We supply survey contractors and want a twin-engine fixed-wing drone of our own that carries a mapping camera over farmland, quarries and road works.
The crews are one or two people with a van, who fly from the nearest field.

1. Volume: 2,000 aircraft a year.
2. It carries up to 1 kg of payload, looking straight down. The usual one is a 420 g camera: body 90 × 76 × 40 mm, with a lens 62 mm across and 37 mm long under it.
3. It flies 1.3 hours on one of the batteries that crews already own: 22.2 V, 16 Ah, 195 × 78 × 68 mm, 1.95 kg, with an XT90 plug. Cruise may draw 230 W at most.
4. One person launches it by hand. Ready to fly with full payload it weighs no more than 7 kg, and its span is no more than 2.4 m.
5. There is no runway. It lands on grass or stubble, and the lens must not touch the ground.
6. It survives a 4 g pull-out at a flying mass of 6 kg.
7. Packed for the van, no piece is longer than 1.3 m. One person rigs it in the field with at most one small hand tool.
8. It flies programmed survey lines by itself and comes home if the radio link is lost.
9. A short circuit in one control actuator must not disable all the others.
10. It works outdoors in dry weather, in full sun and dust.
11. Some customers add an aerial of their own. Give them a place for it on top.
12. Cost aim: no more than 200 euros for the airframe, without motors, electronics, battery and camera.

# The design

**What the battery and the field ask for**

The battery holds 22.2 V × 16 Ah = 355 Wh. Flying 1.3 h at 230 W takes 299 Wh, which leaves 16 per cent in reserve. Battery and payload weigh 2.95 kg, so I aim at little more than 3 kg for everything else.

At 4 g and 6 kg the lift is 235 N, or 118 N a wing, which I place 530 mm from the centreline. I allow 15 N on each tail panel. For a nose-in landing I take 9 g, at which the battery pushes forward with 172 N.

**A wing that can be thrown**

The span is 2,160 mm and the root chord 248 mm, about 0.49 m² in all. At 6.2 kg that is 124 N/m², and with a lift coefficient of 1.3 the aircraft stalls near 12.5 m/s. A thrower gives only part of that speed and the motors must give the rest. Blades turning close beside the thrower's hands could cut them, so before any aircraft is thrown, in tests too, the autopilot is set to keep both motors stopped until 0.5 s after it senses the throw. I count on 8 m/s. A push over 1 m then lasts 2 × 1 m / 8 m/s = 0.25 s, and the motors start when the aircraft is some 2 m out of the hand. A jolt or a throw broken off must not start them in the hand, so they also wait for a ground speed of 5 m/s, more than a run-up gives. If the GNSS receiver reports it late, they start later and more height is lost. Throws without blades must confirm all this first.

The delay costs height. At 8 m/s the wing carries (8 / 12.5)² = 41 per cent of the weight, so the aircraft falls at 5.8 m/s²: after 0.25 s it is 0.2 m lower and sinks at 1.4 m/s. With an estimated 28 N of thrust beyond the drag, the motors need 6.2 kg × 4.5 m/s / 28 N = 1 s more to reach 12.5 m/s. In that second the sink takes 1.4 m and the lift still missing about 5.8 / 3 = 1.9 m, 3.5 m in all. A level throw would end on the ground. Thrown 20 degrees upwards, it has only 8 m/s × cos 20° = 7.5 m/s forwards and needs 1.1 s of thrust. By the same sums it then loses 4.5 m and gains 8 m/s × sin 20° × 1.35 s = 3.7 m, but still sinks at 2.3 m/s. Ending that takes another 1.2 m, so it comes down 2 m, about the height of the hand. At 9 m/s it loses 2.8 m, gains 3.5 m and hardly sinks any more. So at full payload in still air 8 m/s is too little, and the throw needs about 9 m/s, with a run-up. This has to be tested, and may call for a harder throw still. A 2.4 m wing of the same chord would lower the stall by only 0.7 m/s and raise the root's bending by about an eighth, so I have stayed shorter, but the throw's missing 1 m/s reopens that choice. Cruise is planned at 17 m/s.

**Propellers that nearly touch the grass**

The motors sit 292 mm out. An 11-inch propeller then clears the 170 mm wide fuselage by 68 mm. Its axis is 141 mm above the skid's sole and its radius 139 mm, so an upright blade has 2 mm of ground clearance. A 9-inch propeller would have 27 mm, but with a third less disc it needs about a fifth more ideal power for the same static thrust. I keep 11 inches and use folding blades. They hinge 93 mm ahead of the wing and stop at 50 degrees, where the tips (113 mm × sin 50° = 87 mm back) still pass some 6 mm ahead of the leading edge.

Each motor is a 42 mm outrunner of 460 rpm/V, without gearing, on two ball bearings. At full throttle, standing still on a full pack, it takes 23 A. At 0.0208 N m/A that is just under 0.48 N m, against 0.4 rated and 0.5 peak, so full throttle is for launching. The 40 A fuse and the 50 A controller have room. I estimate 48 N of static thrust from both, still to be tested. In cruise each motor takes about 5 A.

A 2 mm aluminium cross holds each motor to a 4 mm plywood firewall. Air enters at the nacelle's mouth, passes motor and controller, and leaves below.

**Foam for the shape, carbon for the bending**

A laid-up composite skin would be stiffer, but it costs hours of handwork each time, which 200 euros will not carry. Steam-moulded EPO bead foam needs aluminium tools that 2,000 aircraft a year can pay for. I use it at 150 kg/m³ in ribbed skins of about 3.5 mm. Foam of 40 kg/m³ at the same mass would be 13 mm thick and leave 8 mm between the skins of a 34 mm wing, where the leads must run.

The tools ask for draft and for hollows that open one way. The fuselage therefore splits along its centreline, with keys, and each wing opens downwards and is closed by a glued lower skin, which makes it a torsion box.

A one-piece wing breaks the 1.3 m limit, so each wing slides onto two carbon tubes through the fuselage. The main one is 16 × 14 mm. It sees 118 N × 471 mm = 56 N m at the frame's side; over 166 mm³ that is 335 MPa, a little over half of the 600 MPa that I allow. The rear tube, 10 × 8 mm, holds the wing's incidence.

A 12 × 10 mm spar carries the outer wing. Some 80 N acts 315 mm beyond the outer tie rib: 25 N m, or 290 MPa. Two 3 mm plywood ribs, 240 mm apart, pass this from spar to sleeve. The outer one takes about 185 N, which foam alone should not.

**Landing on a shoe**

Wheels would catch in stubble and add mass and drag. Instead an ASA shoe, 170 × 52 mm at the sole, covers a foam keel. Two plywood formers, one over its toe and one just behind its heel, lead the blow into a frame of 2 and 3 mm birch plywood, which also takes the wing tubes, the battery and the camera. The lens looks through a port behind the shoe and stays 30 mm above the ground when the aircraft sits level.

The battery sits ahead of the wing and the camera behind the main tube. Three 10 mm foam pads go ahead of the battery or behind it, to bring the balance to 77 to 80 mm behind the leading edge.

**Two tail panels instead of three**

A conventional tail needs three panels and their mounts. A V of 32.5 degrees needs two, with one servo each. The price is that a lost servo takes half of both pitch and yaw. The panels have about 0.084 m² at an arm of 0.76 m: a tail volume of 0.4 in pitch, but only about 0.017 in yaw, which is low.

One bent 4 mm spring-steel rod joins the panels. With 15 N at a lever of 163 mm it sees 2.4 N m, or 390 MPa. Moulded sockets hold the incidence, and one M3 screw holds each panel on.

**Six surfaces, one linkage**

Flaps, ailerons and tail surfaces are foam mouldings on pinned nylon hinge points. Each has a 20 g metal-geared servo, whose 16 mm arm drives an equal horn through a 2 mm steel rod. Full dynamic pressure on a whole flap at 25 m/s gives 383 Pa × 0.0106 m² × 0.023 m = 0.09 N m. The servo gives 0.3 N m.

**Power, leads and air hoses**

The battery's anti-spark plug is the main switch. A power board under the front hatch measures the current, fuses each wing at 40 A and makes three 5 V supplies: one for the servos of each side, one for the autopilot. A short on one side leaves the other flying.

Power and signals cross each wing joint in a keyed connector that mates as the wing slides on; the tail has smaller ones. The airspeed sensor has one hose from the pitot tube in the nose, and one from a tee that joins a port in each flank. Motors, controllers, servos, avionics, connectors and carbon tubes are bought.

**Building and opening it**

The plywood frame goes into one fuselage half with the leads and hoses, and the other half is glued on. Spars, sleeves and leads go into the wings before their lower skins close them. The propellers go on after the wings, before the battery is loaded.

In the field, a thumb screw inside the front hatch locks each wing, and a 2 mm key turns the tail screws. The hatches have a finger bolt at one end and a magnet at the other. The nacelle's lower shell comes off by hand to reach the controller. An open bay in the back has two M3 threads for a customer's aerial plate.

**Check against the brief**

1. 2,000 a year: the tools and processes suit it; capacity is not yet planned.
2. Payload: the camera fits; 1 kg is carried within the balance range.
3. 1.3 h: not shown. The motors' estimated 10 A take 222 W and the avionics 4 W, which leaves 4 W of the 230 W for the servos and the converters' losses; the drag at full payload must be worked out, then tested. A worn battery must still hold 84 per cent.
4. Mass and span: met, with about 6.2 kg at full payload (5.6 kg with the camera) and 2,160 mm. At full payload the hand launch needs an upward throw of about 9 m/s, more than the 8 m/s I count on, so it is not met yet: the wing needs more area or the propellers more thrust. It is then to be tested.
5. Landing: the lens clears flat ground by 30 mm when level and by about 10 mm on heel and tail, but tall stubble can reach its filter, so the port needs a shutter; to be tested. The propellers' 2 mm is the weak spot; they rely on folding, above all with a wing tip down. Grass reaches an upright blade in any case, so the shoe must be made taller unless stopped blades prove to fold unharmed.
6. 4 g at 6 kg: the carbon tubes and the tail's rod hold by calculation; foam, ribs and glue joints are to be tested. Full payload at 6.2 kg adds 3 per cent, about 345 MPa in the main tube.
7. Packing and rigging: met. The fuselage is 1,152 mm long without its tail panels, and one key is enough.
8. Survey lines and return: functions of the bought autopilot, to be tested.
9. Actuator short: met by the separate supplies; to be tested.
10. Dry weather, sun and dust: ASA suits the sun, but most of the skin is dark foam. How hot it gets and how it ages must be worked out, and it may need a pale, UV-resistant coat. The rear bay and the camera port are open and nothing is sealed, so it must not fly in rain, and dust can get in; to be tested. A lid for the bay and a shutter for the port aren't in the model yet.
11. Aerial: met, by a bay of 94 × 52 mm with its two threads 114 mm apart. A plate over it must leave a hole for the safety switch underneath.
12. 200 euros: not costed. Moulded foam, laser-cut plywood, plain tubes and parts shared between left and right serve it.

Low yaw stability and slight play in the linkages also need flight tests. The model still has both: before release the tail needs larger panels, and the 1.55 mm eyes a closer fit on their 1.5 mm pins.

design.py (build123d, millimetres) builds the pieces and their assembly, and ends with product, the parts list, where each made piece names the folder of its shop programs. Part 1 of 4:

FILE: design.py
"""X runs along the span to the left wing, y aft from the wing's leading edge, z up from the skid."""
import math
from functools import cache

from build123d import *


# ---------------------------------------------------------------- general
FOAM_DENSITY = 150e-6
GLUE = 0.1  # bond line
SEAM = 0.3  # gap round hatches and covers
PLY, THICK_PLY, TAB_PLAY = 2, 3, 0.2
WALL, RIB_T = 1.6, 1.2  # injection mouldings
DRAFT, FOAM_DRAFT, SHUT_OFF = 1, 3, 3
M3_CLEAR, M4_CLEAR = 3.4, 4.5

# ---------------------------------------------------------------- fuselage
NOSE_Y, NOSE_Z, TAIL_END_Y = -277, 152, 875
# y, half width, belly, back, widest line, fullness below, fullness above
HULL = [(NOSE_Y, 18, 143, 161, NOSE_Z, 2.4, 2.4), (-274, 34, 131, 174, NOSE_Z, 2.6, 2.5), (-264, 50, 114, 190, 151, 2.9, 2.6),
        (-236, 66, 85, 205, 148, 3.1, 2.8), (-181, 79, 44, 213, 140, 3.3, 2.8), (-100, 85, 16, 216, 133, 3.4, 2.8),
        (0, 85, 7, 217, 132, 3.4, 2.8), (120, 85, 9, 218, 133, 3.4, 2.8), (250, 85, 26, 218, 138, 3.4, 2.9),
        (380, 82, 62, 215, 150, 3.3, 3), (520, 68, 103, 211, 165, 3.1, 3), (666, 46, 137, 207, 177, 2.8, 2.9),
        (740, 34, 151, 206, 182, 2.6, 2.6), (TAIL_END_Y, 22, 175, 204, 189, 2.5, 2.5)]
# the hold
HULL_WALL, HOLD_SPAN, FOAM_RIB = 3.5, (-267, 830), 3.5
# its roof under the seats of magnets, hatches, latch, aerial, bay rim and saddle: y from, to, z
HOLD_ROOF = [(-240, -208, 183), (-208, 78, 186), (78, 148, 201), (148, 285, 186), (285, 314, 183), (369, 435, 202), (523, 670, 196), (723, 880, 180)]
HOLD_RIB_YS = (-150, -78, -5, 52, 141, 228, 296)  # they back the frame
SHELF_RIBS = [(70, 378), (57, 520), (39, 634)]  # x of the inner edge, y
BELLY_KEY_YS, BACK_KEY_YS, KEY_D, KEY_H, KEY_DEPTH = (-150, -78, 296, 470, 634, 790), (345, 480, 696), 4, 4, 6  # on the parting
STATIC_Y, STATIC_Z, STATIC_L = 425, 152, 14  # a flush static port in each flank of the tail cone
INLET = ((-250, 150), (-205, 140))  # cooling slots in the cheeks: y, z of both ends
INLET_W = 7
DIMPLES, DIMPLE_D, DIMPLE_DEPTH = [(-50, 143), (306, 146)], 30, 2  # seats of the optional parachute harness
AERIAL_Y, AERIAL_D, AERIAL_Z, AERIAL_HOLE_Y, AERIAL_HOLE_D = 402, 58, 206, 381, 12

# hatches: corners (x, y, radius) of the left half
HATCH_Z = 190
FRONT_HATCH = [(12, -235, 60), (55, -230, 26), (56, -133, 4), (64, -126, 4), (64, -19, 4), (57, -11, 4), (57, 71, 16), (16, 73, 60)]
REAR_HATCH = [(16, 153, 60), (57, 155, 12), (57, 212, 4), (66, 221, 4), (66, 269, 4), (57, 279, 4), (57, 305, 16), (12, 309, 60)]
MOUTH_W, MOUTH_R = 93, 10
HATCH_HOLLOW_W, HATCH_RIM, HATCH_RIBS = 101, 7, {"front": (-130, -45), "rear": (235,)}
HATCH_WAIST, HATCH_SLOPE = {"front": HATCH_Z, "rear": 201}, 15  # under its waist the short hatch tapers, so that it swings out of its seat
POP_FITTED, POP_FREE, POP_COILS, POP_BACK = 12, 24, 9, 9  # the spring that lifts a hatch, and how far it stands from the hatch's end
FRONT_MOUTH, REAR_MOUTH = (-208, 61), (165, 285)  # y from, to
MAGNETS, MAGNET_H = {"front": (-221, 15), "rear": (297, 10)}, 3  # y and diameter of each hatch's pair
LATCH_Y, LATCH_L, LATCH_W, LATCH_Z, LATCH_H = 113, 80, 27, 205, 14
BOLT_L, BOLT_W, BOLT_H, BOLT_TRAVEL, BOLT_PLAY = 22, 8, 6.5, 8, 0.25
TONGUE_W, TONGUE_H, TONGUE_L, TONGUE_Z, TONGUE_LEAD = 6, 3.5, 8, 3, 1.2
KNOB_Y, KNOB_L, KNOB_W, KNOB_H = 4, 3, 6, 5
CATCH_SLOT_L, CATCH_SLOT_W = 22, 7
LID_Z, LID_W, LID_T = WALL + BOLT_H + BOLT_PLAY, LATCH_W - 2 * WALL - 0.2, 1.5
KNOB_SLOT = (KNOB_W + 1, KNOB_L + BOLT_TRAVEL + 0.5)
KNOB_SLOT_Y = LATCH_L / 2 - WALL - KNOB_Y + KNOB_L / 2 + 0.5 - KNOB_SLOT[1] / 2
SPRING_D, SPRING_WIRE, SPRING_FREE, SPRING_COILS = 6, 0.5, 42, 14
SPRING_FITTED = LATCH_L - 2 * WALL - 2 * BOLT_L

# open rear bay
BAY_FROM, BAY_TO, BAY_Z, BAY_HALVES, RIM_T = 527, 666, 200, (41, 32), 2
BAY_Y, BAY_L, BAY_W, BAY_R, BAY_COLLAR = 602, 94, 52, 8, 6
BAY_BOSS_YS, BAY_BOSS_D = (545, 659), 8
INSERT_D, INSERT_L = 4, 4

# belly skid: a shoe on a foam keel, ahead of the camera's port
SKID_Y, SKID_H, SKID_SOLE, SKID_FLARE, SKID_R, KEEL_TOP = 73, 6.5, (170, 52), 20, 3, 20

# ---------------------------------------------------------------- wing
JOINT_X, RIB_W, RIB_WEB = 116, 10, WALL
ROOT_X, STUB_X = JOINT_X + RIB_W, JOINT_X - RIB_W
TRAILING_EDGE = 2.4
# a section: leading edge x, y, z, trailing edge x, y, z, thickness, camber, thickness of the trailing edge
ROOT = (ROOT_X, 0, 155, ROOT_X, 248, 152, 34, 10, TRAILING_EDGE)
WING = [ROOT, *[(*row, TRAILING_EDGE) for row in (
    (400, 1, 149, 400, 248, 146, 33, 10), (556, 2, 140, 556, 247, 138, 31, 9), (820, 5, 124, 820, 234, 124, 27, 8),
    (850, 9, 123, 850, 233, 124, 27, 8), (880, 19, 125, 880, 232, 126, 25, 8), (950, 50, 131, 950, 233, 133, 21, 7),
    (1010, 78, 136, 1006, 234, 139, 18, 6), (1045, 94, 139, 1036, 234, 142, 15, 5), (1064, 105, 140, 1051, 235, 143, 13, 4),
    (1074, 113, 141, 1058, 235, 144, 10, 3.5), (1079, 122, 142, 1061, 235, 144, 7, 3), (1080, 131, 143, 1062, 235, 144, 4, 2))]]
WING_STATIONS = [ROOT_X, *range(170, 800, 48), 820, 850, 880, 915, 950, 982, 1010, 1030, 1045, 1056, 1064, 1074, 1079, 1080]
FAIRING = [(x, y0, ROOT[2], x, y1, ROOT[5], t, ROOT[7], edge) for x, y0, y1, t, edge in (
    (STUB_X, ROOT[1], ROOT[4], ROOT[6], TRAILING_EDGE), (99, -3, 254, 36, 4), (92, -9, 264, 41, 7), (85, -20, 279, 48, 11),
    (76, -36, 298, 57, 16), (65, -52, 316, 64, 20))]
SPIGOT_CHORD, RIB_CHORD = 0.88, 0.96  # share of the chord that the foam spigot and the rib's hollow reach
# carbon tubes: the joiners lie at one height, and the outer spar follows the droop and overlaps the main sleeve
TUBE_Z, MAIN_Y, REAR_Y = 160, 72, 155
MAIN_TUBE, MAIN_SLEEVE, MAIN_END = (16, 14), (18, 16.2), 400  # outside, bore
REAR_TUBE, REAR_SLEEVE, REAR_END = (10, 8), (12, 10.2), 280
SPAR_TUBE, SPAR = (12, 10), ((140, 90, 165), (860, 90, 131))
TIE_XS, TIE_SPAN, TIE_NOTCH = {"inner": 148, "outer": 388}, (36, 100), 12  # plywood ribs that tie the spar to the main sleeve
WEB_W = 5  # foam over and under each tube
LOCK_Y, LOCK_L, GUIDE_TUBE, NUT_AF, NUT_H, NUT_BOSS_D, NUT_BOSS_H = 35, 70, (6, 4.4), 7.2, 5, 11, 4  # M4 thumb screw and lock nut
# the wing's connectors are screwed by their ears into a recess of each rib
PLUG_Y, PLUG_Z, PLUG_W, PLUG_H, PLUG_L, PLUG_NOSE = 110, 163, 24, 10, 14, 6
EAR_SPAN, EAR_T, EAR_PITCH, EAR_SEAT, EAR_PILOT, EAR_BOSS_D, EAR_BOSS_END = 39, 2, 32, 4, 1.7, 5.2, 9.5
PLUG_ROOM = (EAR_SPAN + 2 * WALL + 2, PLUG_H + 2 * WALL + 2)
# the wing is a ribbed shell, closed below by a cover of this outline
CHANNEL = [(ROOT_X, 11), (238, 11), (238, 32), (346, 32), (346, 12), (556, 13), (820, 16), (850, 20), (880, 30), (950, 60), (1008, 87),
           (1008, 190), (950, 194), (820, 202), (820, 187), (653, 194), (653, 118), (587, 118), (587, 197), (548, 198), (548, 214), (420, 214),
           (420, 195), (406, 195), (406, 118), (342, 118), (342, 195), (175, 195), (175, 214), (ROOT_X, 214)]
WING_SKIN, LEDGE, WING_RIB_XS = 3.5, 4, (195, 244, 340, 408, 468, 528, 585, 655, 716, 777, 838, 895, 950)
LOOM_W, LOOM_H, LOOM_END = 18, 4, 625  # the leads' way through the ribs; its roof stands so far over the mid line

# nacelle: y, half width, height above and depth below the motor's axis
MOTOR_X, MOTOR_Y, MOTOR_Z = 292, -12, 141
NACELLE = [(-37, 35, 35, 35), (-34, 38, 38, 38), (-22, 42, 42, 42), (0, 46, 45, 46), (30, 48, 47, 48), (70, 46, 46, 46),
           (110, 39, 41, 39), (150, 27, 31, 26), (185, 10, 13, 8)]
NACELLE_BORE, NACELLE_FULLNESS = 60, 2.2
# its blend into the wing's upper skin: place along the section, radius; the blend's edges lie so far under the skins
NACELLE_BLEND, BLEND_SINK = [(0.03, 2), (0.1, 5), (0.2, 8), (0.3, 10), (0.4, 12), (0.5, 14), (0.58, 15), (0.64, 13), (0.69, 9), (0.73, 5)], 0.25
# behind the lip the lower half comes off: a tongue in front, a magnet behind
LIP_END, SHELL_TONGUE, NACELLE_WALL, NACELLE_ROOM, NACELLE_MAGNET_Y = 4, 6, 4, (8, 152), 162
OUTLET_Y, OUTLET_L, OUTLET_W = 128, 20, 22
FIREWALL_D, FIREWALL_T, FIREWALL_HOLE, FIREWALL_SLOT = 72, 4, 37, (56, 16)
MOUNT_T, MOUNT_HUB_D, MOUNT_R, MOUNT_ARM_W = 2, 33, 24, 7.2  # the motor's cross
MOUNT_HOLES = [(MOUNT_R * math.cos(math.radians(a)), MOUNT_R * math.sin(math.radians(a))) for a in range(45, 360, 90)]
TEE_NUT_D, TEE_NUT_L, TEE_FLANGE_D, TEE_FLANGE_T = 4, 3.8, 11, 0.8  # M3
DROP_W, DROP_L, LOOP_X, LOOP_Y = 48, 20, 17, 135  # the leads' way down through the spar cover, and their slack loop

MOTOR_D, MOTOR_L, MOTOR_SHAFT, MOTOR_BASE = 42, 40, 5, 6
MOTOR_HOLES = [(-12.5, 0), (12.5, 0), (0, -9.5), (0, 9.5)]  # M3 on the standard 19 x 25 cross
PROP_SEAT, PROP_HUB_D, PROP_HUB_H, PROP_BORE, PROP_PITCH, STUD_L = 77, 16, 8, 6, 178, 20
# the blades fold back in a glide and when they meet the ground; on their stops they still pass ahead of the wing's leading edge
FOLD_R, FOLD_Z, FOLD_ANGLE, YOKE_W, BLADE_ROOT, BLADE_PIN_D = 26, 3.5, 50, 12, 6, 3
HEEL_H, HEEL_L = 3, 6  # the stop behind each fork
BLADE = [(33, 5, 2.6), (42, 13, 3.6), (58, 22, 3.3), (80, 24, 2.7), (105, 19, 2), (128, 11, 1.4), (139, 4, 0.8)]  # radius, chord, thickness
WASHER_M6 = 1.6
SPINNER_D, SPINNER_L, SPINNER_BORE_L = 18, 22, 12
ESC_Y, ESC_SIZE = 62, (28, 52, 11)
BULLET_D, BULLET_PIN_D, BULLET_L, BULLET_PIN_L = 5.4, 4, 8, 7  # 4 mm bullet connectors
PHASE_XS, SUPPLY_XS = (-6, 0, 6), (-7, 7)  # their sockets in the speed controller; the supply's are minus and plus, alike on both wings

# ---------------------------------------------------------------- tail; a panel's x runs along its span from the apex of the V
TAIL_Z, TAIL_ANGLE = 187, 32.5
SADDLE_Y, SADDLE_FOOT, SADDLE_TOP, SADDLE_WALL, SADDLE_HOLE_D = 727, 186, 207, WALL, 10
SOCKET_BACK, SOCKET_FLOOR, TAIL_ROOT = 18, 20, 32
CAP_NOSE, CAP_SHOULDER, CAP_END, CAP_HALF, CAP_PLAY, LIP_T = 733, 772, 836, 9.8, 0.2, WALL
TAIL_EDGE = 3
TAIL = [(s, y0, 0, s, y1, 0, t, 0, TAIL_EDGE) for s, y0, y1, t in (
    (TAIL_ROOT, 735, 906, 19), (150, 777, 924, 17), (270, 820, 942, 13), (300, 832, 946, 11), (320, 843, 949, 10),
    (333, 855, 951, 9), (341, 867, 952, 7), (345, 882, 953, 5))]
TAIL_STATIONS = [TAIL_ROOT, 72, 112, 152, 192, 232, 270, 300, 320, 333, 341, 345]
NOTCH_S, NOTCH_Y = 50, 838
# one bent rod joins both panels, which slide onto it by their sleeves
TAIL_JOINER_D, TAIL_JOINER_Y, TAIL_JOINER_END, TAIL_JOINER_R, TAIL_JOINER_LEAD = 4, 774, 80, 18, 0.5
TAIL_SLEEVE, TAIL_SLEEVE_END, TAIL_BOSS_D, TAIL_BOSS_END = (6, 4.1), 108, 7.6, 12
TAIL_SPAR_D, TAIL_SPAR = 4, ((48, 783, 0), (290, 851, 0))
SERVO_PLUG, SERVO_PLUG_NOSE = (10, 8, 3), 5  # three pins at 2.54
TAIL_PLUG_Y, TAIL_FLANGE = 806, (0.8, 11, 6)
TAIL_LEAD_WAY = [(28, 802), (40, 802), (50, 792), (65, 792), (65, 799), (53, 799), (43, 810), (28, 810)]
TAIL_SCREW_S, TAIL_SCREW_Y, TAIL_SPIGOT_END = 26, 826, 816
STIFFENER_TUBE, STIFFENER = (6, 4), ((74, 250, 174), (27, 728, 174))
ROOT_MARK = [(56, 872), (76, 873), (58, 906)]  # shallow seat of an optional corner plate on the ruddervator
# marks of the tool's steam vents in the upper skin
VENT_D, VENT_DEPTH = 5, 0.4
PANEL_VENTS, RUDDERVATOR_VENTS = [(82, 850), (153, 862), (189, 848), (231, 836), (226, 875), (302, 861)], [(159, 906), (234, 920), (302, 932)]

# ---------------------------------------------------------------- control surfaces
# hinge line from, to (x, y); place of the pushrod along it; tilt of servo and of hinge points; places of the hinges; range, up positive
SURFACES = {
    "flap": dict(line=((183, 202), (414, 203)), rod=209, servo_tilt=1, hinge_tilt=-7, hinges=(20, 103, 186), range=(-30, 0)),
    "aileron": dict(line=((556, 205), (812, 194)), rod=84, servo_tilt=0, hinge_tilt=-6, hinges=(22, 128, 234), range=(-20, 20)),
    "ruddervator": dict(line=((54, 870), (345, 917)), rod=36, servo_tilt=1.5, hinge_tilt=0, hinges=(16, 130, 244), range=(-20, 20)),
}
HINGE_GAP, END_GAP, BEVEL_SPARE = 0.6, 1.2, 3
HINGE_D, HINGE_L, KNUCKLE_R, KNUCKLE_W, NOTCH_W, NOTCH_L = 2.5, 15, 1.6, 4.6, 5.4, 2.4  # hinge points, drawn without their barbs
# linkage, a parallelogram under each surface
ROD_SPAN, LEVER, LEVER_T, PIN_D, PIN_L, PIN_RIDGE_D, PIN_HOLE = 48, 16, 1.8, 1.5, 5, 1.58, 1.55
CLEVIS_L, CLEVIS_H, ROD_D, ROD_GRIP = 14, 4.4, 2, 6
ROD_L, ROD_THREAD = ROD_SPAN - 2 * (CLEVIS_L - ROD_GRIP), ROD_GRIP + 3
SERVO_L, SERVO_T, SERVO_H, SERVO_TOP, SERVO_SHAFT, LUG_L, LUG_T, LUG_X = 29, 12, 27, 6, 7, 40, 2, 11
SERVO_Y = -ROD_SPAN + SERVO_SHAFT - SERVO_L / 2
LEAD_X, LEAD_Y, LEAD_Z = -40, -56, -1.5  # where the servo's plug meets its socket
COVER_X, COVER_Y, COVER_W, COVER_L, COVER_R, COVER_T, ARM_SLOT = -18, -55, 54, 48, 4, 0.5, (20, 5)
HORN_SEAT, HORN_Y, HORN_L, HORN_W = -2.5, 12, 14, 20

# ---------------------------------------------------------------- plywood frame and equipment
FRAME_HALF, FLOOR_Z, TRAY_Z, BOARD_DECK_Z, DECK_Z, SHELF_Z = 58, 65, 93, 104, 110, 158
# The aircraft balances 75 to 80 behind the leading edge. The battery is chocked between two formers by three pads:
# they lie ahead of it for the camera drawn, and go behind it one by one as the payload rises to 1 kg.
BATTERY, BATTERY_Z = (78, 195, 68), TRAY_Z + PLY
TRIM_PADS, TRIM_PAD, TRIM_PAD_R, TRIM_HOLE, TRIM_HOLE_R = 3, (60, 50, 10), 3, (38, 28), 5
FORMER_YS, FORMER_TAB_Z, FORMER_BED = (-6, 163), 102, 9  # front faces; their feet stand in the belly over toe and heel of the skid
BATTERY_Y = FORMER_YS[0] - BATTERY[1] / 2
NOSE_FORMER_Y = FORMER_YS[0] - BATTERY[1] - TRIM_PADS * TRIM_PAD[2]  # its rear face
FORMER = [(32, 21, 3), (FRAME_HALF, 58, 0), (FRAME_HALF, 122, 0)]
FORMER_WINDOWS = [[(24, 38, 4), (47, 66, 6), (47, 84, 4)], [(44, 96, 4), (44, 112, 4)]]
NOSE_FORMER, NOSE_FORMER_WINDOW = [(26, 89, 3), (50, 102, 10), (62, 122, 3), (62, 134, 3), (38, 142, 3), (30, 164, 6)], [(16, 110, 5), (16, 134, 5)]
NOSE_BED, NOSE_BED_L = [(-2, 99), (48, 132)], 8  # a foam shoulder ahead of its foot and its flanks: x of the inner edge, z of the top
SIDE = [(-185, 86, 4), (120, 86, 20), (158, 57, 6), (258, 57, 8), (302, 104, 4), (302, 120, 4), (215, 140, 20), (176, 175, 10), (16, 175, 14), (-185, 102, 4)]
SIDE_WINDOWS = [[(-140, 104, 2), (-16, 104, 4), (-16, 150, 4)], [(6, 115, 5), (62, 115, 5), (62, 145, 5), (6, 145, 5)],
                [(74, 98, 5), (153, 98, 5), (153, 144, 5), (74, 144, 5)],
                [(175, 76, 5), (250, 76, 5), (268, 98, 4), (246, 100, 4), (246, 120, 4), (210, 129, 10), (175, 150, 4)]]
TRAY = [(30, NOSE_FORMER_Y, 0), (FRAME_HALF, -190, 6), (FRAME_HALF, FORMER_YS[0], 0)]
TRAY_WINDOWS = [(-192, 44, 44), (-124, 56, 68), (-48, 56, 60)]  # y, width, length
FLOOR_SPAN, BOARD_DECK_SPAN, DECK_SPAN = (FORMER_YS[1] + PLY, 254), (FORMER_YS[0] + PLY, 62), (252, 298)
TAB_L, FLOOR_TABS, TRAY_TABS, BOARD_DECK_TABS, DECK_TABS = 20, (184, 234), (-164, -100, -36), (16, 46), (275,)
SHELF, SHELF_WINDOW = [(74, 372, 4), (61, 520, 100), (41, 640, 4)], [(58, 434, 10), (48, 546, 10)]
STRAP_YS, STRAP_W, STRAP_T, STRAP_SLOT = (-166, -70), 20, 1.5, 3
# the camera drops in through the rear hatch and looks down through an open port, behind and above the skid's heel
CAMERA, LENS_D, LENS_L, CAMERA_Y, CAMERA_Z, CAMERA_STRAP_X, CAMERA_STRAP_W = (90, 76, 40), 62, 37, 209, FLOOR_Z + PLY, 37, 10
# the power board lies under the front hatch, where a straight driver reaches its screws
BOARD_W, BOARD_SPAN, BOARD_T, BOARD_Y, BOARD_R, BOARD_HOLE_D, SPACER_H = 84, (-36, 46), 1.6, 38, 3, 3.2, 10
BOARD_HOLES = [(side * x, y) for side in (-1, 1) for x, y in ((19, -31), (37, 16))]
BOARD_Z = BOARD_DECK_Z + PLY + SPACER_H
BOARD_TOP = BOARD_Z + BOARD_T
XT90, XT90_Y, XT90_NOSE, XT90_GRIP, XT90_PIN_X, XT90_HOLE_D = (21, 10, 17), -22, 10, 14, 5.45, 6.2  # upright; y on the board
MOTOR_PAD_X, MOTOR_PAD_YS, WIRE_HOLE_D, FEED_SOCKET = 32, (-19, -10), 3, (5.4, 9)  # on the board: minus, plus
OUTLET_XS = (22, -22, 0)  # on the board: left servos, right servos, autopilot
AUTOPILOT, AUTOPILOT_Y, DAMPER_T = (56, 44, 14), 275, 3
LEAD_PLUG, SOCKET_DEPTH, PLUG_GRIP = (8, 6, 4), 4, 0.02
PITOT_TUBE, PITOT_L, HOSE_D, TEE_ARM = (3, 2), 22, 4, 9  # the pitot tube's end stands in the hold and takes its hose
AWG_10, AWG_14, SERVO_LEAD = 5.5, 3.6, 1.3  # over the insulation
BATTERY_BOW = 30  # the battery's leads lie on it in an S, which pays out as it is moved forward

X, Y, Z = Vector(1, 0, 0), Vector(0, 1, 0), Vector(0, 0, 1)
ON_BASE = (Align.CENTER, Align.CENTER, Align.MIN)
UNDER_TOP = (Align.CENTER, Align.CENTER, Align.MAX)
SIDES = {"left": 1, "right": -1}


# ================================================================ curves and plain bodies
def between(rows, at):
    """The row at a place between two rows."""
    a, b = next(((a, b) for a, b in zip(rows, rows[1:]) if at <= b[0]), rows[-2:])
    return tuple(p + (q - p) * (at - a[0]) / (b[0] - a[0]) for p, q in zip(a, b))


def faired(rows, count, crowd=1.0):
    """Rows on curves through the given ones that never overshoot them; crowd > 1 sets them closer at the start."""
    steps = [math.hypot(b[0] - a[0], max(abs(q - p) for p, q in zip(a[1:], b[1:]))) for a, b in zip(rows, rows[1:])]
    rates = [[(q - p) / h for p, q in zip(a, b)] for a, b, h in zip(rows, rows[1:], steps)]
    slopes = [rates[0], *([2 * p * q / (p + q) if p * q > 0 else 0 for p, q in zip(a, b)] for a, b in zip(rates, rates[1:])), rates[-1]]
    out = []
    for i in range(count):
        run, k = sum(steps) * (i / (count - 1)) ** crowd, 0
        while k < len(steps) - 1 and run > steps[k]:
            run, k = run - steps[k], k + 1
        t, h = run / steps[k], steps[k]
        out.append([(1 + 2 * t) * (1 - t) ** 2 * a + t * (1 - t) ** 2 * h * p + t * t * (3 - 2 * t) * b + t * t * (t - 1) * h * q
                    for a, b, p, q in zip(rows[k], rows[k + 1], slopes[k], slopes[k + 1])])
    return out


def spline(points):
    return Edge.make_spline(points, parameters=list(range(len(points))))


def closed(edge):
    return Wire([edge, Edge.make_line(edge @ 1, edge @ 0)])


def arch(origin, out, side, reach, ends, fullness=(2, 2)):
    """Half a superellipse that stands out from a parting line, with draft at both feet."""
    points = []
    for k in range(-8, 9):
        cos, sin, n = math.cos(k * math.pi / 16), math.sin(k * math.pi / 16), fullness[k > 0]
        r = (abs(cos) ** n + abs(sin) ** n) ** (-1 / n)
        rise = reach * r * cos
        points.append(origin + out * rise + side * (sin * (ends[k > 0] * r - rise * math.tan(math.radians(DRAFT)))))
    return spline(points)


def foil_point(row, s):
    """A point of a wing section: s runs from -1 (trailing edge, below) over 0 (nose) to 1 (trailing edge, above)."""
    nose, tail, (thick, camber, edge), u = Vector(row[:3]), Vector(row[3:6]), row[6:], s * s
    half = 5 * thick * (0.2969 * abs(s) - 0.126 * u - 0.3516 * u ** 2 + 0.2843 * u ** 3 - 0.1036 * u ** 4) + edge / 2 * u ** 2
    return nose + (tail - nose) * u + Z * (4 * camber * u * (1 - u) + math.copysign(half, s))


def foil(row, inset=0.0, chord=1.0):
    """A wing section's outline, or one that lies inside it by inset and ends at a share of the chord."""
    points = []
    for s in (k / 10 * math.sqrt(chord) for k in range(-10, 11)):
        along = (foil_point(row, s + 1e-4) - foil_point(row, s - 1e-4)).normalized()
        points.append(foil_point(row, s) - X.cross(along) * inset)
    return closed(spline(points))


def inner_skin(row, up, first, last, wall):
    """The inside of a section's upper (up = 1) or lower (-1) skin, between two values of s."""
    points = []
    for s in (up * (first + (last - first) * k / 8) for k in range(9)):
        run = foil_point(row, s + 1e-4) - foil_point(row, s - 1e-4)
        points.append(foil_point(row, s) - Z * (up * wall * run.length / abs(run.Y)))
    return spline(points)


def inside_rows(rows, wall, ways):
    """Rows that lie one wall inside the given ones; ways says how each size after the first moves."""
    return [(row[0], *(size + sign * wall * math.hypot(1, (b - a) / (after[0] - before[0])) for size, a, b, sign in zip(row[1:], before[1:], after[1:], ways)))
            for before, row, after in zip(rows, rows[1:], rows[2:])]


def root_foil(x, inset=0.0, chord=1.0):
    return foil((x, *ROOT[1:3], x, *ROOT[4:]), inset, chord)


def mid_line(rows, x, y):
    """The point half way between a panel's two skins."""
    row = between(rows, x)
    s = math.sqrt((y - row[1]) / (row[4] - row[1]))
    return (foil_point(row, s) + foil_point(row, -s)) / 2


def outline(corners):
    """A flat face from corners (x, y) or (x, y, radius)."""
    with BuildSketch() as sketch:
        turn = sum(a[0] * b[1] - a[1] * b[0] for a, b in zip(corners, corners[1:] + corners[:1]))
        Polygon(*[c[:2] for c in corners[::1 if turn > 0 else -1]], align=None)
        for c in corners:
            if len(c) > 2 and c[2]:
                fillet(sketch.vertices().sort_by_distance((*c[:2], 0))[0], c[2])
    return sketch.sketch.face()


def both_halves(corners, grow=0.0):
    """A symmetric outline from the corners of its left half."""
    face = outline(corners + [(-c[0], *c[1:]) for c in corners[::-1]])
    return Face(face.outer_wire().offset_2d(grow)) if grow else face


def prism(face, z0, z1):
    return Solid.extrude(face.moved(Pos(0, 0, z0)), Z * (z1 - z0))


def block(x0, x1, y0, y1, z0, z1):
    return Solid.make_box(x1 - x0, y1 - y0, z1 - z0, Plane((x0, y0, z0)))


def pad(x, y, width, length, radius, z0, z1, draft=0.0):
    """A rounded block that has its size at z0 and widens by the draft towards z1."""
    grow = abs(z1 - z0) * math.tan(math.radians(draft))
    with BuildPart() as part:
        for z, more in ((z0, 0), (z1, grow)):
            with BuildSketch(Plane((x, y, z))):
                RectangleRounded(width + 2 * more, length + 2 * more, radius + more) if radius else Rectangle(width + 2 * more, length + 2 * more)
        loft(ruled=True)
    return part.part.solid()


def across(face, x0, x1):
    """A side view (y, z), carried from x0 to x1."""
    return Solid.extrude(face.moved(Plane.YZ.offset(x0).location), X * (x1 - x0))


def lengthwise(face, y0, y1):
    """A front view (x, z), carried from y0 to y1."""
    return Solid.extrude(face.moved(Plane.XZ.offset(-y0).location), Y * (y1 - y0))


def along(a, b):
    return Plane(Vector(a), z_dir=Vector(b) - Vector(a))


def peg(a, b, d, draft=0.0):
    """A round bar from a to b that widens by the draft on its way."""
    length = (Vector(b) - Vector(a)).length
    if draft:
        return Solid.make_cone(d / 2, d / 2 + length * math.tan(math.radians(draft)), length, along(a, b))
    return Solid.make_cylinder(d / 2, length, along(a, b))


def groove(a, b, d, opens, depth=40):
    """A round-bottomed groove for a tube from a to b."""
    a, b, r = Vector(a), Vector(b), d / 2 + GLUE / 2
    axis = (b - a).normalized()
    out = (opens - axis * opens.dot(axis)).normalized()
    side, flare = axis.cross(out), depth * math.tan(math.radians(FOAM_DRAFT))
    corners = [a + side * r, a + side * (r + flare) + out * depth, a - side * (r + flare) + out * depth, a - side * r]
    rim = Wire([*(Edge.make_line(p, q) for p, q in zip(corners, corners[1:])), Edge.make_three_point_arc(corners[3], a - out * r, corners[0])])
    return Solid.extrude(Face(rim).moved(Pos(-axis * GLUE)), b - a + axis * 2 * GLUE)


def cut_away(bodies):
    for body in bodies:
        add(body, mode=Mode.SUBTRACT, clean=False)


def other_hand(part):
    return part.mirror(Plane.YZ)


# ================================================================ where the surfaces hinge
def tail_place(side):
    return Location((0, 0, TAIL_Z), (0, -side * TAIL_ANGLE, 0))


@cache
def hinge_line(kind):
    """The level frame at the inner end of a left surface's hinge, in its panel's coordinates, and the hinge's length."""
    a, b = (mid_line(TAIL if kind == "ruddervator" else WING, *end) for end in SURFACES[kind]["line"])
    return Plane(a, x_dir=b - a, z_dir=(b - a).cross(Y)).location, (b - a).length


def link_frame(kind):
    """On the hinge axis in the pushrod's plane: y aft, z up."""
    return hinge_line(kind)[0] * Location((SURFACES[kind]["rod"], 0, 0), (SURFACES[kind]["servo_tilt"], 0, 0))


def hinge_frames(kind):
    return [hinge_line(kind)[0] * Location((x, 0, 0), (SURFACES[kind]["hinge_tilt"], 0, 0)) for x in SURFACES[kind]["hinges"]]


def spot(frame, *point):
    return (frame * Pos(*point)).position


def way(frame, *direction):
    return spot(frame, *direction) - frame.position


def hinge_holes(kind, aft):
    """Start and end of the holes for the hinge points, in the surface (aft = 1) or in its panel (-1)."""
    return [(spot(f, 0, aft * 1.5, 0), spot(f, 0, aft * (HINGE_L + 1), 0)) for f in hinge_frames(kind)]


def knuckle_notches(kind):
    return [block(x - NOTCH_W / 2, x + NOTCH_W / 2, -NOTCH_L, NOTCH_L, -20, 20).moved(hinge_line(kind)[0]) for x in SURFACES[kind]["hinges"]]


def surface_gap(kind):
    """What a panel gives up to its surface."""
    frame, length = hinge_line(kind)
    more = 20 * (kind == "ruddervator")
    return [block(-END_GAP - more, length + END_GAP + more, -HINGE_GAP, 80, -25, 25).moved(frame), *knuckle_notches(kind)]


def servo_pocket(kind):
    """The room for a servo with its lugs, arm, connector and cover, open to the underside."""
    top, under, lean = SERVO_T / 2, -SERVO_T / 2 - 12, 4
    rooms = [pad(-SERVO_TOP - SERVO_H / 2, SERVO_Y, SERVO_H + 0.4, SERVO_L + 0.4, 0, top, under, lean),  # case
             pad(-LUG_X, SERVO_Y, LUG_T + 1, LUG_L + 1, 0, top, under, lean),  # lugs
             pad(-3, -ROD_SPAN - 4, 14, 27, 0, top - 0.5, under, lean),  # arm
             pad(LEAD_X - SERVO_PLUG[2] / 2 + 5, LEAD_Y, 10, 43, 0, LEAD_Z + SERVO_PLUG[1] / 2, under, DRAFT),  # plug and socket, against its wall
             pad(LEAD_X + 7, LEAD_Y + 17, 12, 8, 0, LEAD_Z + 2, under, lean),  # the lead's turn
             pad(COVER_X, COVER_Y, COVER_W + 2 * SEAM, COVER_L + 2 * SEAM, COVER_R, -top, under - 1, lean)]
    if kind != "ruddervator":
        rooms.append(pad(LEAD_X, LEAD_Y - 28, 5, 26, 0, 5, under, lean))
    return [room.moved(link_frame(kind)) for room in rooms]


# ================================================================ fuselage
def hull_arch(row, side=1, start=0):
    y, half, low, high, mid, *fullness = row
    return arch(Vector(start, y, mid), X * side, Z, half - start, (mid - low, high - mid), fullness)


HULL_ROWS = faired(HULL, 30, 1.5)
HOLD_ROWS = [row for row in inside_rows(HULL_ROWS, HULL_WALL, (-1, 1, -1, 0, 0, 0)) if HOLD_SPAN[0] < row[0] < HOLD_SPAN[1]]
BELLY_KEYS = [(y, between(HULL_ROWS, y)[2] + KEY_DEPTH) for y in BELLY_KEY_YS]
BACK_KEYS = [(y, between(HULL_ROWS, y)[3] - KEY_DEPTH) for y in BACK_KEY_YS]
STATIC_X = between(HULL_ROWS, STATIC_Y)[1]


def cone_key(y, z, more=0.0):
    return peg((KEY_H + more, y, z), (-1, y, z), KEY_D + 2 * more, 8)


def saddle_section(inset):
    """The tail saddle's trapezium, as a face across y at the origin."""
    angle = math.radians(TAIL_ANGLE)
    half = lambda z: (SOCKET_BACK - inset - (z - TAIL_Z) * math.sin(angle)) / math.cos(angle)
    return Face(Wire.make_polygon([(s * half(z), 0, z) for s, z in ((1, SADDLE_FOOT), (1, SADDLE_TOP - inset), (-1, SADDLE_TOP - inset), (-1, SADDLE_FOOT))]))


@cache
def fuselage_skin():
    """The outside of the left half, with wing stub, keel and tail ridge."""
    inside = SADDLE_WALL + GLUE
    with BuildPart() as skin:
        add(Solid.make_loft([closed(hull_arch(row)) for row in HULL_ROWS]))
        add(Solid.make_loft([foil(row) for row in FAIRING]), clean=False)
        add(Solid.make_loft([root_foil(STUB_X, WALL + 0.25, SPIGOT_CHORD), root_foil(JOINT_X - RIB_WEB, WALL + 0.4, SPIGOT_CHORD)]), clean=False)
        add(skid_body(WALL + GLUE, KEEL_TOP).moved(Pos(0, SKID_Y, 0)) & block(0, 60, -100, 200, 0, 50), clean=False)
        cut_away([block(-1, 60, SADDLE_Y, TAIL_END_Y + 1, SADDLE_FOOT, 220), block(-1, 70, BAY_FROM, BAY_TO, BAY_Z, 220)])
        ridge = Solid.extrude(saddle_section(inside).moved(Pos(0, SADDLE_Y + inside + 1, 0)), Y * (TAIL_END_Y - SADDLE_Y - 2 * inside - 2))
        add(ridge & block(0, 40, SADDLE_Y, TAIL_END_Y, 0, 220), clean=False)
        (y0, z0), (y1, z1) = INLET
        with BuildSketch(Plane.YZ.offset(25)):
            SlotCenterPoint(((y0 + y1) / 2, (z0 + z1) / 2), (y1, z1), INLET_W)
        extrude(amount=70, taper=-DRAFT, mode=Mode.SUBTRACT, clean=False)
        for y, z in DIMPLES:
            floor = between(HULL_ROWS, y)[1] - DIMPLE_DEPTH
            cut_away([peg((floor, y, z), (floor + 5, y, z), DIMPLE_D, 10), peg((floor - 2, y, z), (floor + 1, y, z), 5, FOAM_DRAFT)])
        cut_away([peg((JOINT_X - RIB_WEB - NUT_BOSS_H - 1, LOCK_Y, TUBE_Z), (JOINT_X, LOCK_Y, TUBE_Z), NUT_BOSS_D + 1, FOAM_DRAFT)])
    return skin.part


def mouth(span, grow=0.0):
    y0, y1 = span
    return both_halves([(MOUTH_W / 2, y0, MOUTH_R), (MOUTH_W / 2, y1, MOUTH_R)], grow)


def stub_room():
    """The hollow of the wing's stub, which opens into the hold."""
    sections = []
    for x, row in ((STUB_X - 3, FAIRING[0]), (90, FAIRING[2]), (70, FAIRING[3])):
        upper, lower = (inner_skin((x, *row[1:3], x, *row[4:]), up, 0.3, 0.88, HULL_WALL) for up in (1, -1))
        sections.append(Wire([upper, Edge.make_line(upper @ 1, lower @ 1), lower, Edge.make_line(lower @ 0, upper @ 0)]))
    return Solid.make_loft(sections, True)


def hold_rib(x, y):
    """A web from x out to the wall."""
    return pad(y, 115, FOAM_RIB, 240, 0, x, JOINT_X, DRAFT / 2).moved(Plane.YZ.location)


def hold():
    """The inside, less the seats in its roof, ribs, the stiffener's stringer, and beds for keys, formers and ports."""
    (x0, y0, z), (x1, y1, _) = STIFFENER
    with BuildPart() as room:
        add(Solid.make_loft([closed(hull_arch(row, start=-1)) for row in HOLD_ROWS]))
        cut_away([peg((between(HULL_ROWS, y)[1] - DIMPLE_DEPTH - 5, y, z), (90, y, z), DIMPLE_D + 6, FOAM_DRAFT) for y, z in DIMPLES])
        cut_away([peg((STATIC_X - 9, STATIC_Y, STATIC_Z), (90, STATIC_Y, STATIC_Z), 10, FOAM_DRAFT)])
        add(stub_room(), clean=False)
        cut_away([block(-2, 90, *seat, 230) for seat in HOLD_ROOF])
        cut_away([hold_rib(FRAME_HALF + PLY - 1, y) for y in HOLD_RIB_YS] + [hold_rib(*rib) for rib in SHELF_RIBS])
        cut_away([prism(outline([(x0 - 1, y0 - 4), (x1 - 1, y1 + 4), (90, y1 + 4), (90, y0 - 4)]), z - 6, z + 6)])
        cut_away([block(-2, 90, y - KEY_DEPTH, y + KEY_DEPTH, 0, z + 5.5) for y, z in BELLY_KEYS])
        cut_away([block(-2, 90, y - KEY_DEPTH, y + KEY_DEPTH, z - 5.5, 230) for y, z in BACK_KEYS])
        cut_away([block(-2, 90, y - 4, y + PLY + 4, 0, FORMER[0][1] + FORMER_BED) for y in FORMER_YS])
        cut_away([block(x, 90, NOSE_FORMER_Y - THICK_PLY - NOSE_BED_L, NOSE_FORMER_Y, 0, z) for x, z in NOSE_BED])
    return room.part


@cache
def fuselage_hollows():
    """All that opens towards the parting: hold, hatch seats, slots for the frame, tube holes and cable ways."""
    tunnel = pad(PLUG_Y, PLUG_Z, *PLUG_ROOM, 1, JOINT_X, 50, DRAFT / 2).moved(Plane.YZ.location)
    return [
        hold(),
        across(Face(outline(SIDE).outer_wire().offset_2d(TAB_PLAY)), -2, FRAME_HALF + PLY),
        prism(both_halves(TRAY, TAB_PLAY), TRAY_Z, TRAY_Z + PLY + GLUE),
        prism(both_halves(SHELF, GLUE), SHELF_Z, SHELF_Z + PLY + GLUE),
        *(lengthwise(both_halves(FORMER, GLUE), y - GLUE, y + PLY + GLUE) for y in FORMER_YS),
        lengthwise(both_halves(NOSE_FORMER, GLUE), NOSE_FORMER_Y - THICK_PLY - GLUE, NOSE_FORMER_Y + GLUE),
        *(prism(both_halves(hatch, SEAM), HATCH_Z, 230) for hatch in (FRONT_HATCH, REAR_HATCH)),
        *(prism(mouth(span), 165, HATCH_Z + 1) for span in (FRONT_MOUTH, REAR_MOUTH)),
        *(peg((0, y, HATCH_Z - MAGNET_H), (0, y, HATCH_Z + 1), d + GLUE) for y, d in MAGNETS.values()),
        pad(0, LATCH_Y, LATCH_W + 0.8, LATCH_L + 4, 0, LATCH_Z, 230),  # the latch's seat
        peg((0, AERIAL_Y, AERIAL_Z), (0, AERIAL_Y, 230), AERIAL_D),
        peg((0, AERIAL_HOLE_Y, 180), (0, AERIAL_HOLE_Y, AERIAL_Z + 1), AERIAL_HOLE_D),
        pad(0, BAY_Y, BAY_W + 2 * WALL + 1, BAY_L + 2 * WALL + 1, BAY_R + WALL, 180, 230),
        *(peg((0, y, BAY_Z - BAY_COLLAR - 0.5), (0, y, 230), BAY_BOSS_D + 0.6) for y in BAY_BOSS_YS),
        peg((0, CAMERA_Y, 0), (0, CAMERA_Y, 50), LENS_D + 3),
        peg((0, NOSE_Y - 5, NOSE_Z), (0, NOSE_Y + PITOT_L + 5, NOSE_Z), PITOT_TUBE[0] + GLUE),
        peg((STATIC_X + 2, STATIC_Y, STATIC_Z), (STATIC_X - STATIC_L, STATIC_Y, STATIC_Z), PITOT_TUBE[0] + GLUE),
        *(peg((JOINT_X, y, TUBE_Z), (80, y, TUBE_Z), tube[0] + GLUE) for y, tube in ((MAIN_Y, MAIN_SLEEVE), (REAR_Y, REAR_SLEEVE), (LOCK_Y, GUIDE_TUBE))),
        tunnel,
        groove(*STIFFENER, STIFFENER_TUBE[0], -X, 12),
        block(-1, 7, SADDLE_Y - 5, TAIL_END_Y - 12, 179, 190),  # the tail leads' way, which cores the tail's end too
        *(pad(y, SADDLE_FOOT + 14, 15, 30, 0, 24, -1, FOAM_DRAFT).moved(Plane.YZ.location) for y in (TAIL_JOINER_Y, TAIL_PLUG_Y)),
    ]


@cache
def fuselage_half():
    with BuildPart() as half:
        add(fuselage_skin(), clean=False)
        cut_away(fuselage_hollows())
    return half.part


def fuselage_keys():
    return [other_hand(cone_key(*key)) for key in BELLY_KEYS + BACK_KEYS]


def key_sockets():
    return [cone_key(*key, 0.2) for key in BELLY_KEYS + BACK_KEYS]


def make_left_fuselage_half():
    with BuildPart() as half:
        add(fuselage_half(), clean=False)
        add(fuselage_keys(), clean=False)
    return half.part


def make_right_fuselage_half():
    with BuildPart() as half:
        add(fuselage_half(), clean=False)
        add(key_sockets(), mode=Mode.SUBTRACT, clean=False)
    return other_hand(half.part)


@cache
def whole_hull():
    return Solid.make_loft([Wire([hull_arch(row), hull_arch(row, -1)]) for row in HULL_ROWS])


def hatch_plan(end):
    """A hatch's corners, the y of its far end and of its end at the bridge, and the way from the one to the other."""
    corners, towards = (FRONT_HATCH, 1) if end == "front" else (REAR_HATCH, -1)
    far, near = (corners[0][1], corners[-1][1])[::towards]
    return corners, far, near, towards


def pop_spring_y(end):
    _, _, near, towards = hatch_plan(end)
    return near - towards * POP_BACK


@cache
def hatch_skin(end):
    """A piece of the back, with a slot at the bridge for its bolt."""
    corners, _, near, _ = hatch_plan(end)
    with BuildPart() as lid:
        with BuildSketch(Plane.XY.offset(HATCH_WAIST[end])) as plan:
            add(both_halves(corners, -SEAM))
        extrude(plan.sketch, amount=32, taper=DRAFT)
        if HATCH_WAIST[end] > HATCH_Z:
            extrude(plan.sketch, amount=HATCH_Z - HATCH_WAIST[end], taper=HATCH_SLOPE)
        add(whole_hull(), mode=Mode.INTERSECT, clean=False)
        cut_away([pad(0, near, CATCH_SLOT_W, 2 * CATCH_SLOT_L, 2, LATCH_Z + TONGUE_Z - 0.2, 225, FOAM_DRAFT)])
    return lid.part


@cache
def hatch_hollows(end):
    """The ribbed hollow, and the seats of magnet and spring."""
    (_, far, near, _), (magnet_y, magnet_d), under = hatch_plan(end), MAGNETS[end], HATCH_Z - 1
    with BuildPart() as room:
        add(pad(0, (far + near) / 2, HATCH_HOLLOW_W, abs(near - far) - 2 * HATCH_RIM, 22, under, 230, -DRAFT))
        add(Solid.make_loft([Wire([hull_arch(row), hull_arch(row, -1)]) for row in HOLD_ROWS]), mode=Mode.INTERSECT, clean=False)
        cut_away([pad(0, y, 140, FOAM_RIB, 0, under - 1, 230, DRAFT) for y in HATCH_RIBS[end]])
        cut_away([pad(0, y, width, 2 * reach, 4, under - 1, 230, DRAFT)
                  for y, width, reach in ((near, CATCH_SLOT_W + 8, CATCH_SLOT_L + 4), (far, magnet_d + 8, abs(magnet_y - far) + magnet_d / 2 + 4))])
    return [room.part, peg((0, magnet_y, HATCH_Z + MAGNET_H), (0, magnet_y, under), magnet_d + GLUE, FOAM_DRAFT),
            peg((0, pop_spring_y(end), HATCH_Z + POP_FITTED), (0, pop_spring_y(end), under), SPRING_D + 0.2, DRAFT)]


def hatch(end):
    with BuildPart() as lid:
        add(hatch_skin(end), clean=False)
        cut_away(hatch_hollows(end))
    return lid.part


def make_front_hatch():
    return hatch("front")


def make_rear_hatch():
    return hatch("rear")


# ================================================================ wing
@cache
def wing_loft():
    return Solid.make_loft([foil(between(WING, x)) for x in WING_STATIONS])


NACELLE_ROWS = faired(NACELLE, 14, 1.6)


def nacelle_loft(up, x=0, z=0, rows=NACELLE_ROWS):
    return Solid.make_loft([closed(arch(Vector(x, y, z), Z * up, X, above if up > 0 else below, (half, half), (NACELLE_FULLNESS,) * 2)) for y, half, above, below in rows])


def nacelle_room(up, y0, y1, x=0, z=0):
    """The inside of a nacelle's upper or lower half, open at the motor's axis."""
    rows = [(y, half, above + 1, below + 1) for y, half, above, below in inside_rows(NACELLE_ROWS, NACELLE_WALL, (-1, -1, -1))[2:]]
    return nacelle_loft(up, x, z - up, rows) & block(x - 60, x + 60, y0, y1, z - 60, z + 60)


@cache
def wing_with_nacelle():
    with BuildPart() as skin:
        add(wing_loft())
        add(nacelle_loft(1, MOTOR_X, MOTOR_Z), clean=False)
    return skin.part

def nacelle_blend(flank):
    """The fillet along one flank of the nacelle: the track of a ball that rolls on it and on the wing."""
    skin, sections = nacelle_loft(1, MOTOR_X, MOTOR_Z).faces().sort_by(SortBy.AREA)[-1], []
    for s, radius in NACELLE_BLEND:
        near, far = 0, NACELLE_BORE
        while far - near > 0.02:
            row = between(WING, MOTOR_X + flank * (near + far) / 2)
            foot = foil_point(row, s)
            centre = foot + X.cross(foil_point(row, s + 1e-4) - foot).normalized() * radius
            touch = skin.closest_points(centre)[0]
            clear = (centre - touch).length > radius and (centre - touch).dot(centre - Vector(MOTOR_X, centre.Y, MOTOR_Z)) > 0
            near, far = (near, (near + far) / 2) if clear else ((near + far) / 2, far)
        a, b = ((point - centre).normalized() for point in (foot, touch))
        start, middle, end = (centre + ray.normalized() * (radius + BLEND_SINK) for ray in (a, a + b, b))
        root = centre + (a + b) * ((radius + 2) / (1 + a.dot(b)))
        sections.append(Wire([Edge.make_line(start, root), Edge.make_line(root, end), Edge.make_three_point_arc(end, middle, start)]))
    return Solid.make_loft(sections)


@cache
def wing_skin():
    """The left wing's outside, with its root spigot and the gaps for flap and aileron."""
    with BuildPart() as skin:
        add(wing_with_nacelle(), clean=False)
        add([nacelle_blend(flank) for flank in (1, -1)], clean=False)
        add(Solid.make_loft([root_foil(JOINT_X + RIB_WEB, WALL + 0.4, SPIGOT_CHORD), root_foil(ROOT_X, WALL + 0.25, SPIGOT_CHORD)]), clean=False)
        cut_away(surface_gap("flap") + surface_gap("aileron"))
    return skin.part


@cache
def under_skin(up):
    """All that lies under the inside of the wing's upper (up = 1) or lower (-1) skin."""
    sections = []
    for x in (STUB_X, *WING_STATIONS[:WING_STATIONS.index(1030) + 1]):
        skin = inner_skin(between(WING, x), up, 0.15, 0.95, WING_SKIN)
        a, b = skin @ 0, skin @ 1
        front, back = (a + (b - a) * ((y - a.Y) / (b.Y - a.Y)) for y in (-40, 280))
        corners = [b, back, Vector(back.X, back.Y, 90), Vector(front.X, front.Y, 90), front, a]
        sections.append(Wire([skin, *(Edge.make_line(p, q) for p, q in zip(corners, corners[1:]))]))
    return Solid.make_loft(sections)


def channel_plan(grow=0.0, start=ROOT_X):
    plan = outline([(start if x == ROOT_X else x, y) for x, y in CHANNEL])
    return prism(Face(plan.outer_wire().offset_2d(grow, Kind.INTERSECTION)) if grow else plan, 101, 200)


def spar_z(x):
    return between(SPAR, x)[2]


def tube_runs():
    """The stretches of the sleeves and the spar between the tie ribs: both ends, and the tube's diameter."""
    ties = [end for x in TIE_XS.values() for end in (x - GLUE, x + THICK_PLY + GLUE)]
    runs = lambda *xs: zip(xs[::2], xs[1::2])
    return [*(((a, MAIN_Y, TUBE_Z), (b, MAIN_Y, TUBE_Z), MAIN_SLEEVE[0]) for a, b in runs(ROOT_X + 1, *ties, MAIN_END - 1)),
            *(((a, SPAR[0][1], spar_z(a)), (b, SPAR[0][1], spar_z(b)), SPAR_TUBE[0]) for a, b in runs(SPAR[0][0] + 2, *ties, SPAR[1][0] - 3)),
            ((ROOT_X + 1, REAR_Y, TUBE_Z), (REAR_END - 1, REAR_Y, TUBE_Z), REAR_SLEEVE[0])]


def wing_bays():
    """Pockets up to the inside of the upper skin and of the nacelle, between the ribs and the webs over the tubes."""
    with BuildPart() as bays:
        add(under_skin(1))
        add(nacelle_room(1, 20, NACELLE_ROOM[1], MOTOR_X, MOTOR_Z), clean=False)
        add(channel_plan(-LEDGE), mode=Mode.INTERSECT, clean=False)
        cut_away([pad(x, 120, FOAM_RIB - 1, 260, 0, 100, 201, DRAFT / 2) for x in WING_RIB_XS])
        cut_away([block(a[0], b[0], a[1] - WEB_W / 2, a[1] + WEB_W / 2, 100, 201) for a, b, _ in tube_runs()])
        cut_away([block(x - 1, x + 2 * FOAM_RIB, y - WEB_W, y + WEB_W, 100, 201) for x, y in ((MAIN_END, MAIN_Y), (REAR_END, REAR_Y))])  # the joiners' end stops
        cut_away([pad(*tuple(frame.position)[:2], 2 * WEB_W, 2 * (HINGE_L + 4), 0, 100, 201) for kind in ("flap", "aileron") for frame in hinge_frames(kind)])  # the hinges' bosses
    return bays.part.solids()


def motor_room(x=0, z=0):
    """The nacelle's bore and the firewall's slot."""
    seat = MOTOR_Y + MOUNT_T
    return [peg((x, NACELLE[0][0] - 5, z), (x, NACELLE_ROOM[0] + 1, z), NACELLE_BORE), peg((x, seat, z), (x, seat + FIREWALL_T + GLUE, z), FIREWALL_D + 2 * GLUE)]


def loom(x, y):
    """A point on the leads' way along the wing."""
    return Vector(x, y, mid_line(WING, x, PLUG_Y).Z - 1)


def loom_way():
    corners = [loom(x, PLUG_Y) + Z * LOOM_H for x in (ROOT_X, WING[1][0], LOOM_END)]
    return lengthwise(outline([*((c.X, c.Z) for c in corners), (LOOM_END, 110), (ROOT_X, 110)]), PLUG_Y - LOOM_W / 2, PLUG_Y + LOOM_W / 2)


@cache
def wing_hollows():
    """All that opens to the underside."""
    return [
        channel_plan(start=ROOT_X - 1) & under_skin(-1), *wing_bays(), loom_way(),
        groove((JOINT_X, MAIN_Y, TUBE_Z), (MAIN_END, MAIN_Y, TUBE_Z), MAIN_SLEEVE[0], -Z),
        groove((JOINT_X, REAR_Y, TUBE_Z), (REAR_END, REAR_Y, TUBE_Z), REAR_SLEEVE[0], -Z),
        groove(*SPAR, SPAR_TUBE[0], -Z, 30),
        pad(JOINT_X + PLUG_L / 2, PLUG_Y, PLUG_L + 8, PLUG_ROOM[0], 0, PLUG_Z + PLUG_ROOM[1] / 2, 130, DRAFT),
        groove((JOINT_X, LOCK_Y, TUBE_Z), (JOINT_X + RIB_WEB + NUT_H, LOCK_Y, TUBE_Z), NUT_BOSS_D + 1, -Z),  # its end backs the nut
        groove((JOINT_X, LOCK_Y, TUBE_Z), (FRAME_HALF + LOCK_L + 3, LOCK_Y, TUBE_Z), M4_CLEAR + 1, -Z),
        *motor_room(MOTOR_X, MOTOR_Z), nacelle_room(1, NACELLE_ROOM[0], CHANNEL[2][1] - LEDGE, MOTOR_X, MOTOR_Z), *servo_pocket("flap"), *servo_pocket("aileron"),
    ]


def drilled(holes):
    return [peg(a, b, HINGE_D) for a, b in holes]


@cache
def make_left_wing():
    with BuildPart() as wing:
        add(wing_skin(), clean=False)
        cut_away(wing_hollows() + drilled(hinge_holes("flap", -1) + hinge_holes("aileron", -1)))
    return wing.part


def make_right_wing():
    return other_hand(make_left_wing())


def cover_saddles():
    """Strips on the spar cover that back each tube from below."""
    strips = []
    for a, b, d in tube_runs():
        foot = [(x, inner_skin(between(WING, x), -1, math.sqrt(a[1] / ROOT[4]), 0.9, WING_SKIN / 2).start_point().Z)
                for x in (b[0], *(row[0] for row in WING[::-1] if a[0] < row[0] < b[0]), a[0])]
        strip, past = lengthwise(outline([a[::2], b[::2], *foot]), a[1] - WEB_W / 2, a[1] + WEB_W / 2), (Vector(b) - Vector(a)).normalized()
        strips.append(strip - peg(Vector(a) - past, Vector(b) + past, d + GLUE))
    return strips


def nacelle_magnet_seat(x, z, up):
    return peg((x, NACELLE_MAGNET_Y, z + up * MAGNET_H), (x, NACELLE_MAGNET_Y, z - up), MAGNETS["rear"][1] + GLUE, FOAM_DRAFT)


def cover_blank():
    """The piece of the wing that has the spar cover's outline, with the leads' way down and the seat of the nacelle's magnet."""
    with BuildPart() as blank:
        add(channel_plan(-SEAM))
        add(wing_with_nacelle(), mode=Mode.INTERSECT, clean=False)
        cut_away([pad(MOTOR_X - 2, PLUG_Y - 4, DROP_W, DROP_L, 4, 195, 130, DRAFT), nacelle_magnet_seat(MOTOR_X, MOTOR_Z, 1)])
    return blank.part


@cache
def make_left_spar_cover():
    """The wing's lower skin: glued on ledges, ribs and tubes, it closes the torsion box."""
    with BuildPart() as cover:
        add(cover_blank(), clean=False)
        add(under_skin(-1), mode=Mode.INTERSECT, clean=False)
        add(cover_saddles(), clean=False)
    return cover.part


def make_right_spar_cover():
    return other_hand(make_left_spar_cover())


def lip_skin():
    return nacelle_loft(-1) & block(-60, 60, -60, LIP_END, -60, 1)


def make_nacelle_lip():
    """The lower half of a nacelle's mouth; glued on, it holds the firewall."""
    with BuildPart() as lip:
        add(lip_skin())
        cut_away(motor_room())
    return lip.part


def shell_skin():
    front = LIP_END + SEAM
    with BuildPart() as skin:
        add(nacelle_loft(-1) & block(-60, 60, front, 200, -60, 1))
        add(peg((0, front - SHELL_TONGUE, 0), (0, front + 1, 0), NACELLE_BORE - 1, FOAM_DRAFT) & block(-60, 60, -60, 60, -60, 0), clean=False)
    return skin.part


def shell_hollows():
    bore = peg((0, LIP_END - SHELL_TONGUE - 1, 0), (0, NACELLE_ROOM[0] + 1, 0), NACELLE_BORE - 2 * NACELLE_WALL) & block(-60, 60, -60, 60, -60, 1)
    return [bore, nacelle_room(-1, *NACELLE_ROOM), pad(0, OUTLET_Y, OUTLET_W, OUTLET_L, 5, -50, -8, FOAM_DRAFT), nacelle_magnet_seat(0, 0, -1)]


def make_nacelle_shell():
    """The hatch under the speed controller and its plugs; it lets the cooling air out."""
    with BuildPart() as shell:
        add(shell_skin(), clean=False)
        cut_away(shell_hollows())
    return shell.part


@cache
def surface_skin(kind):
    """A left control surface: the panel's trailing part, bevelled for its travel."""
    (frame, length), (down, up) = hinge_line(kind), SURFACES[kind]["range"]
    back = lambda angle: HINGE_GAP + 20 * math.tan(math.radians(abs(angle) + BEVEL_SPARE))
    wedge = across(outline([(HINGE_GAP, 0.8), (back(up), 20.8), (70, 20.8), (70, -20.8), (back(down), -20.8), (HINGE_GAP, -0.8)]), 0, length + 20 * (kind == "ruddervator"))
    with BuildPart() as surface:
        add(wedge.moved(frame))
        add(tail_loft() if kind == "ruddervator" else wing_loft(), mode=Mode.INTERSECT, clean=False)
        cut_away(knuckle_notches(kind))
        if kind == "ruddervator":
            nose, tail = (foil_point(between(TAIL, ROOT_MARK[0][0]), s) for s in (0.9, 1))
            slope = (tail.Z - nose.Z) / (tail.Y - nose.Y)
            floor = Face(Wire.make_polygon([(x, y, nose.Z + slope * (y - nose.Y) - 0.5) for x, y in ROOT_MARK]))
            cut_away([Solid.extrude(floor, Z * 5), *vent_marks(RUDDERVATOR_VENTS)])
    return surface.part


def horn_pocket(kind):
    return pad(0, HORN_Y - 4, HORN_W + 0.6, HORN_L + 8.6, 0, HORN_SEAT, HORN_SEAT - 12, 4).moved(link_frame(kind))


@cache
def surface(kind):
    with BuildPart() as part:
        add(surface_skin(kind), clean=False)
        cut_away([horn_pocket(kind), *drilled(hinge_holes(kind, 1))])
    return part.part


def make_left_flap():
    return surface("flap")


def make_right_flap():
    return other_hand(surface("flap"))


def make_left_aileron():
    return surface("aileron")


def make_right_aileron():
    return other_hand(surface("aileron"))


def make_left_ruddervator():
    return surface("ruddervator")


def make_right_ruddervator():
    return other_hand(surface("ruddervator"))


def at_plug(width, height, radius, x0, x1, draft=0.0):
    return pad(PLUG_Y, PLUG_Z, width, height, radius, x0, x1, draft).moved(Plane.YZ.location)


def at_ears(x0, x1, d, draft=0.0):
    return [peg((x0, PLUG_Y + end * EAR_PITCH / 2, PLUG_Z), (x1, PLUG_Y + end * EAR_PITCH / 2, PLUG_Z), d, draft) for end in (1, -1)]
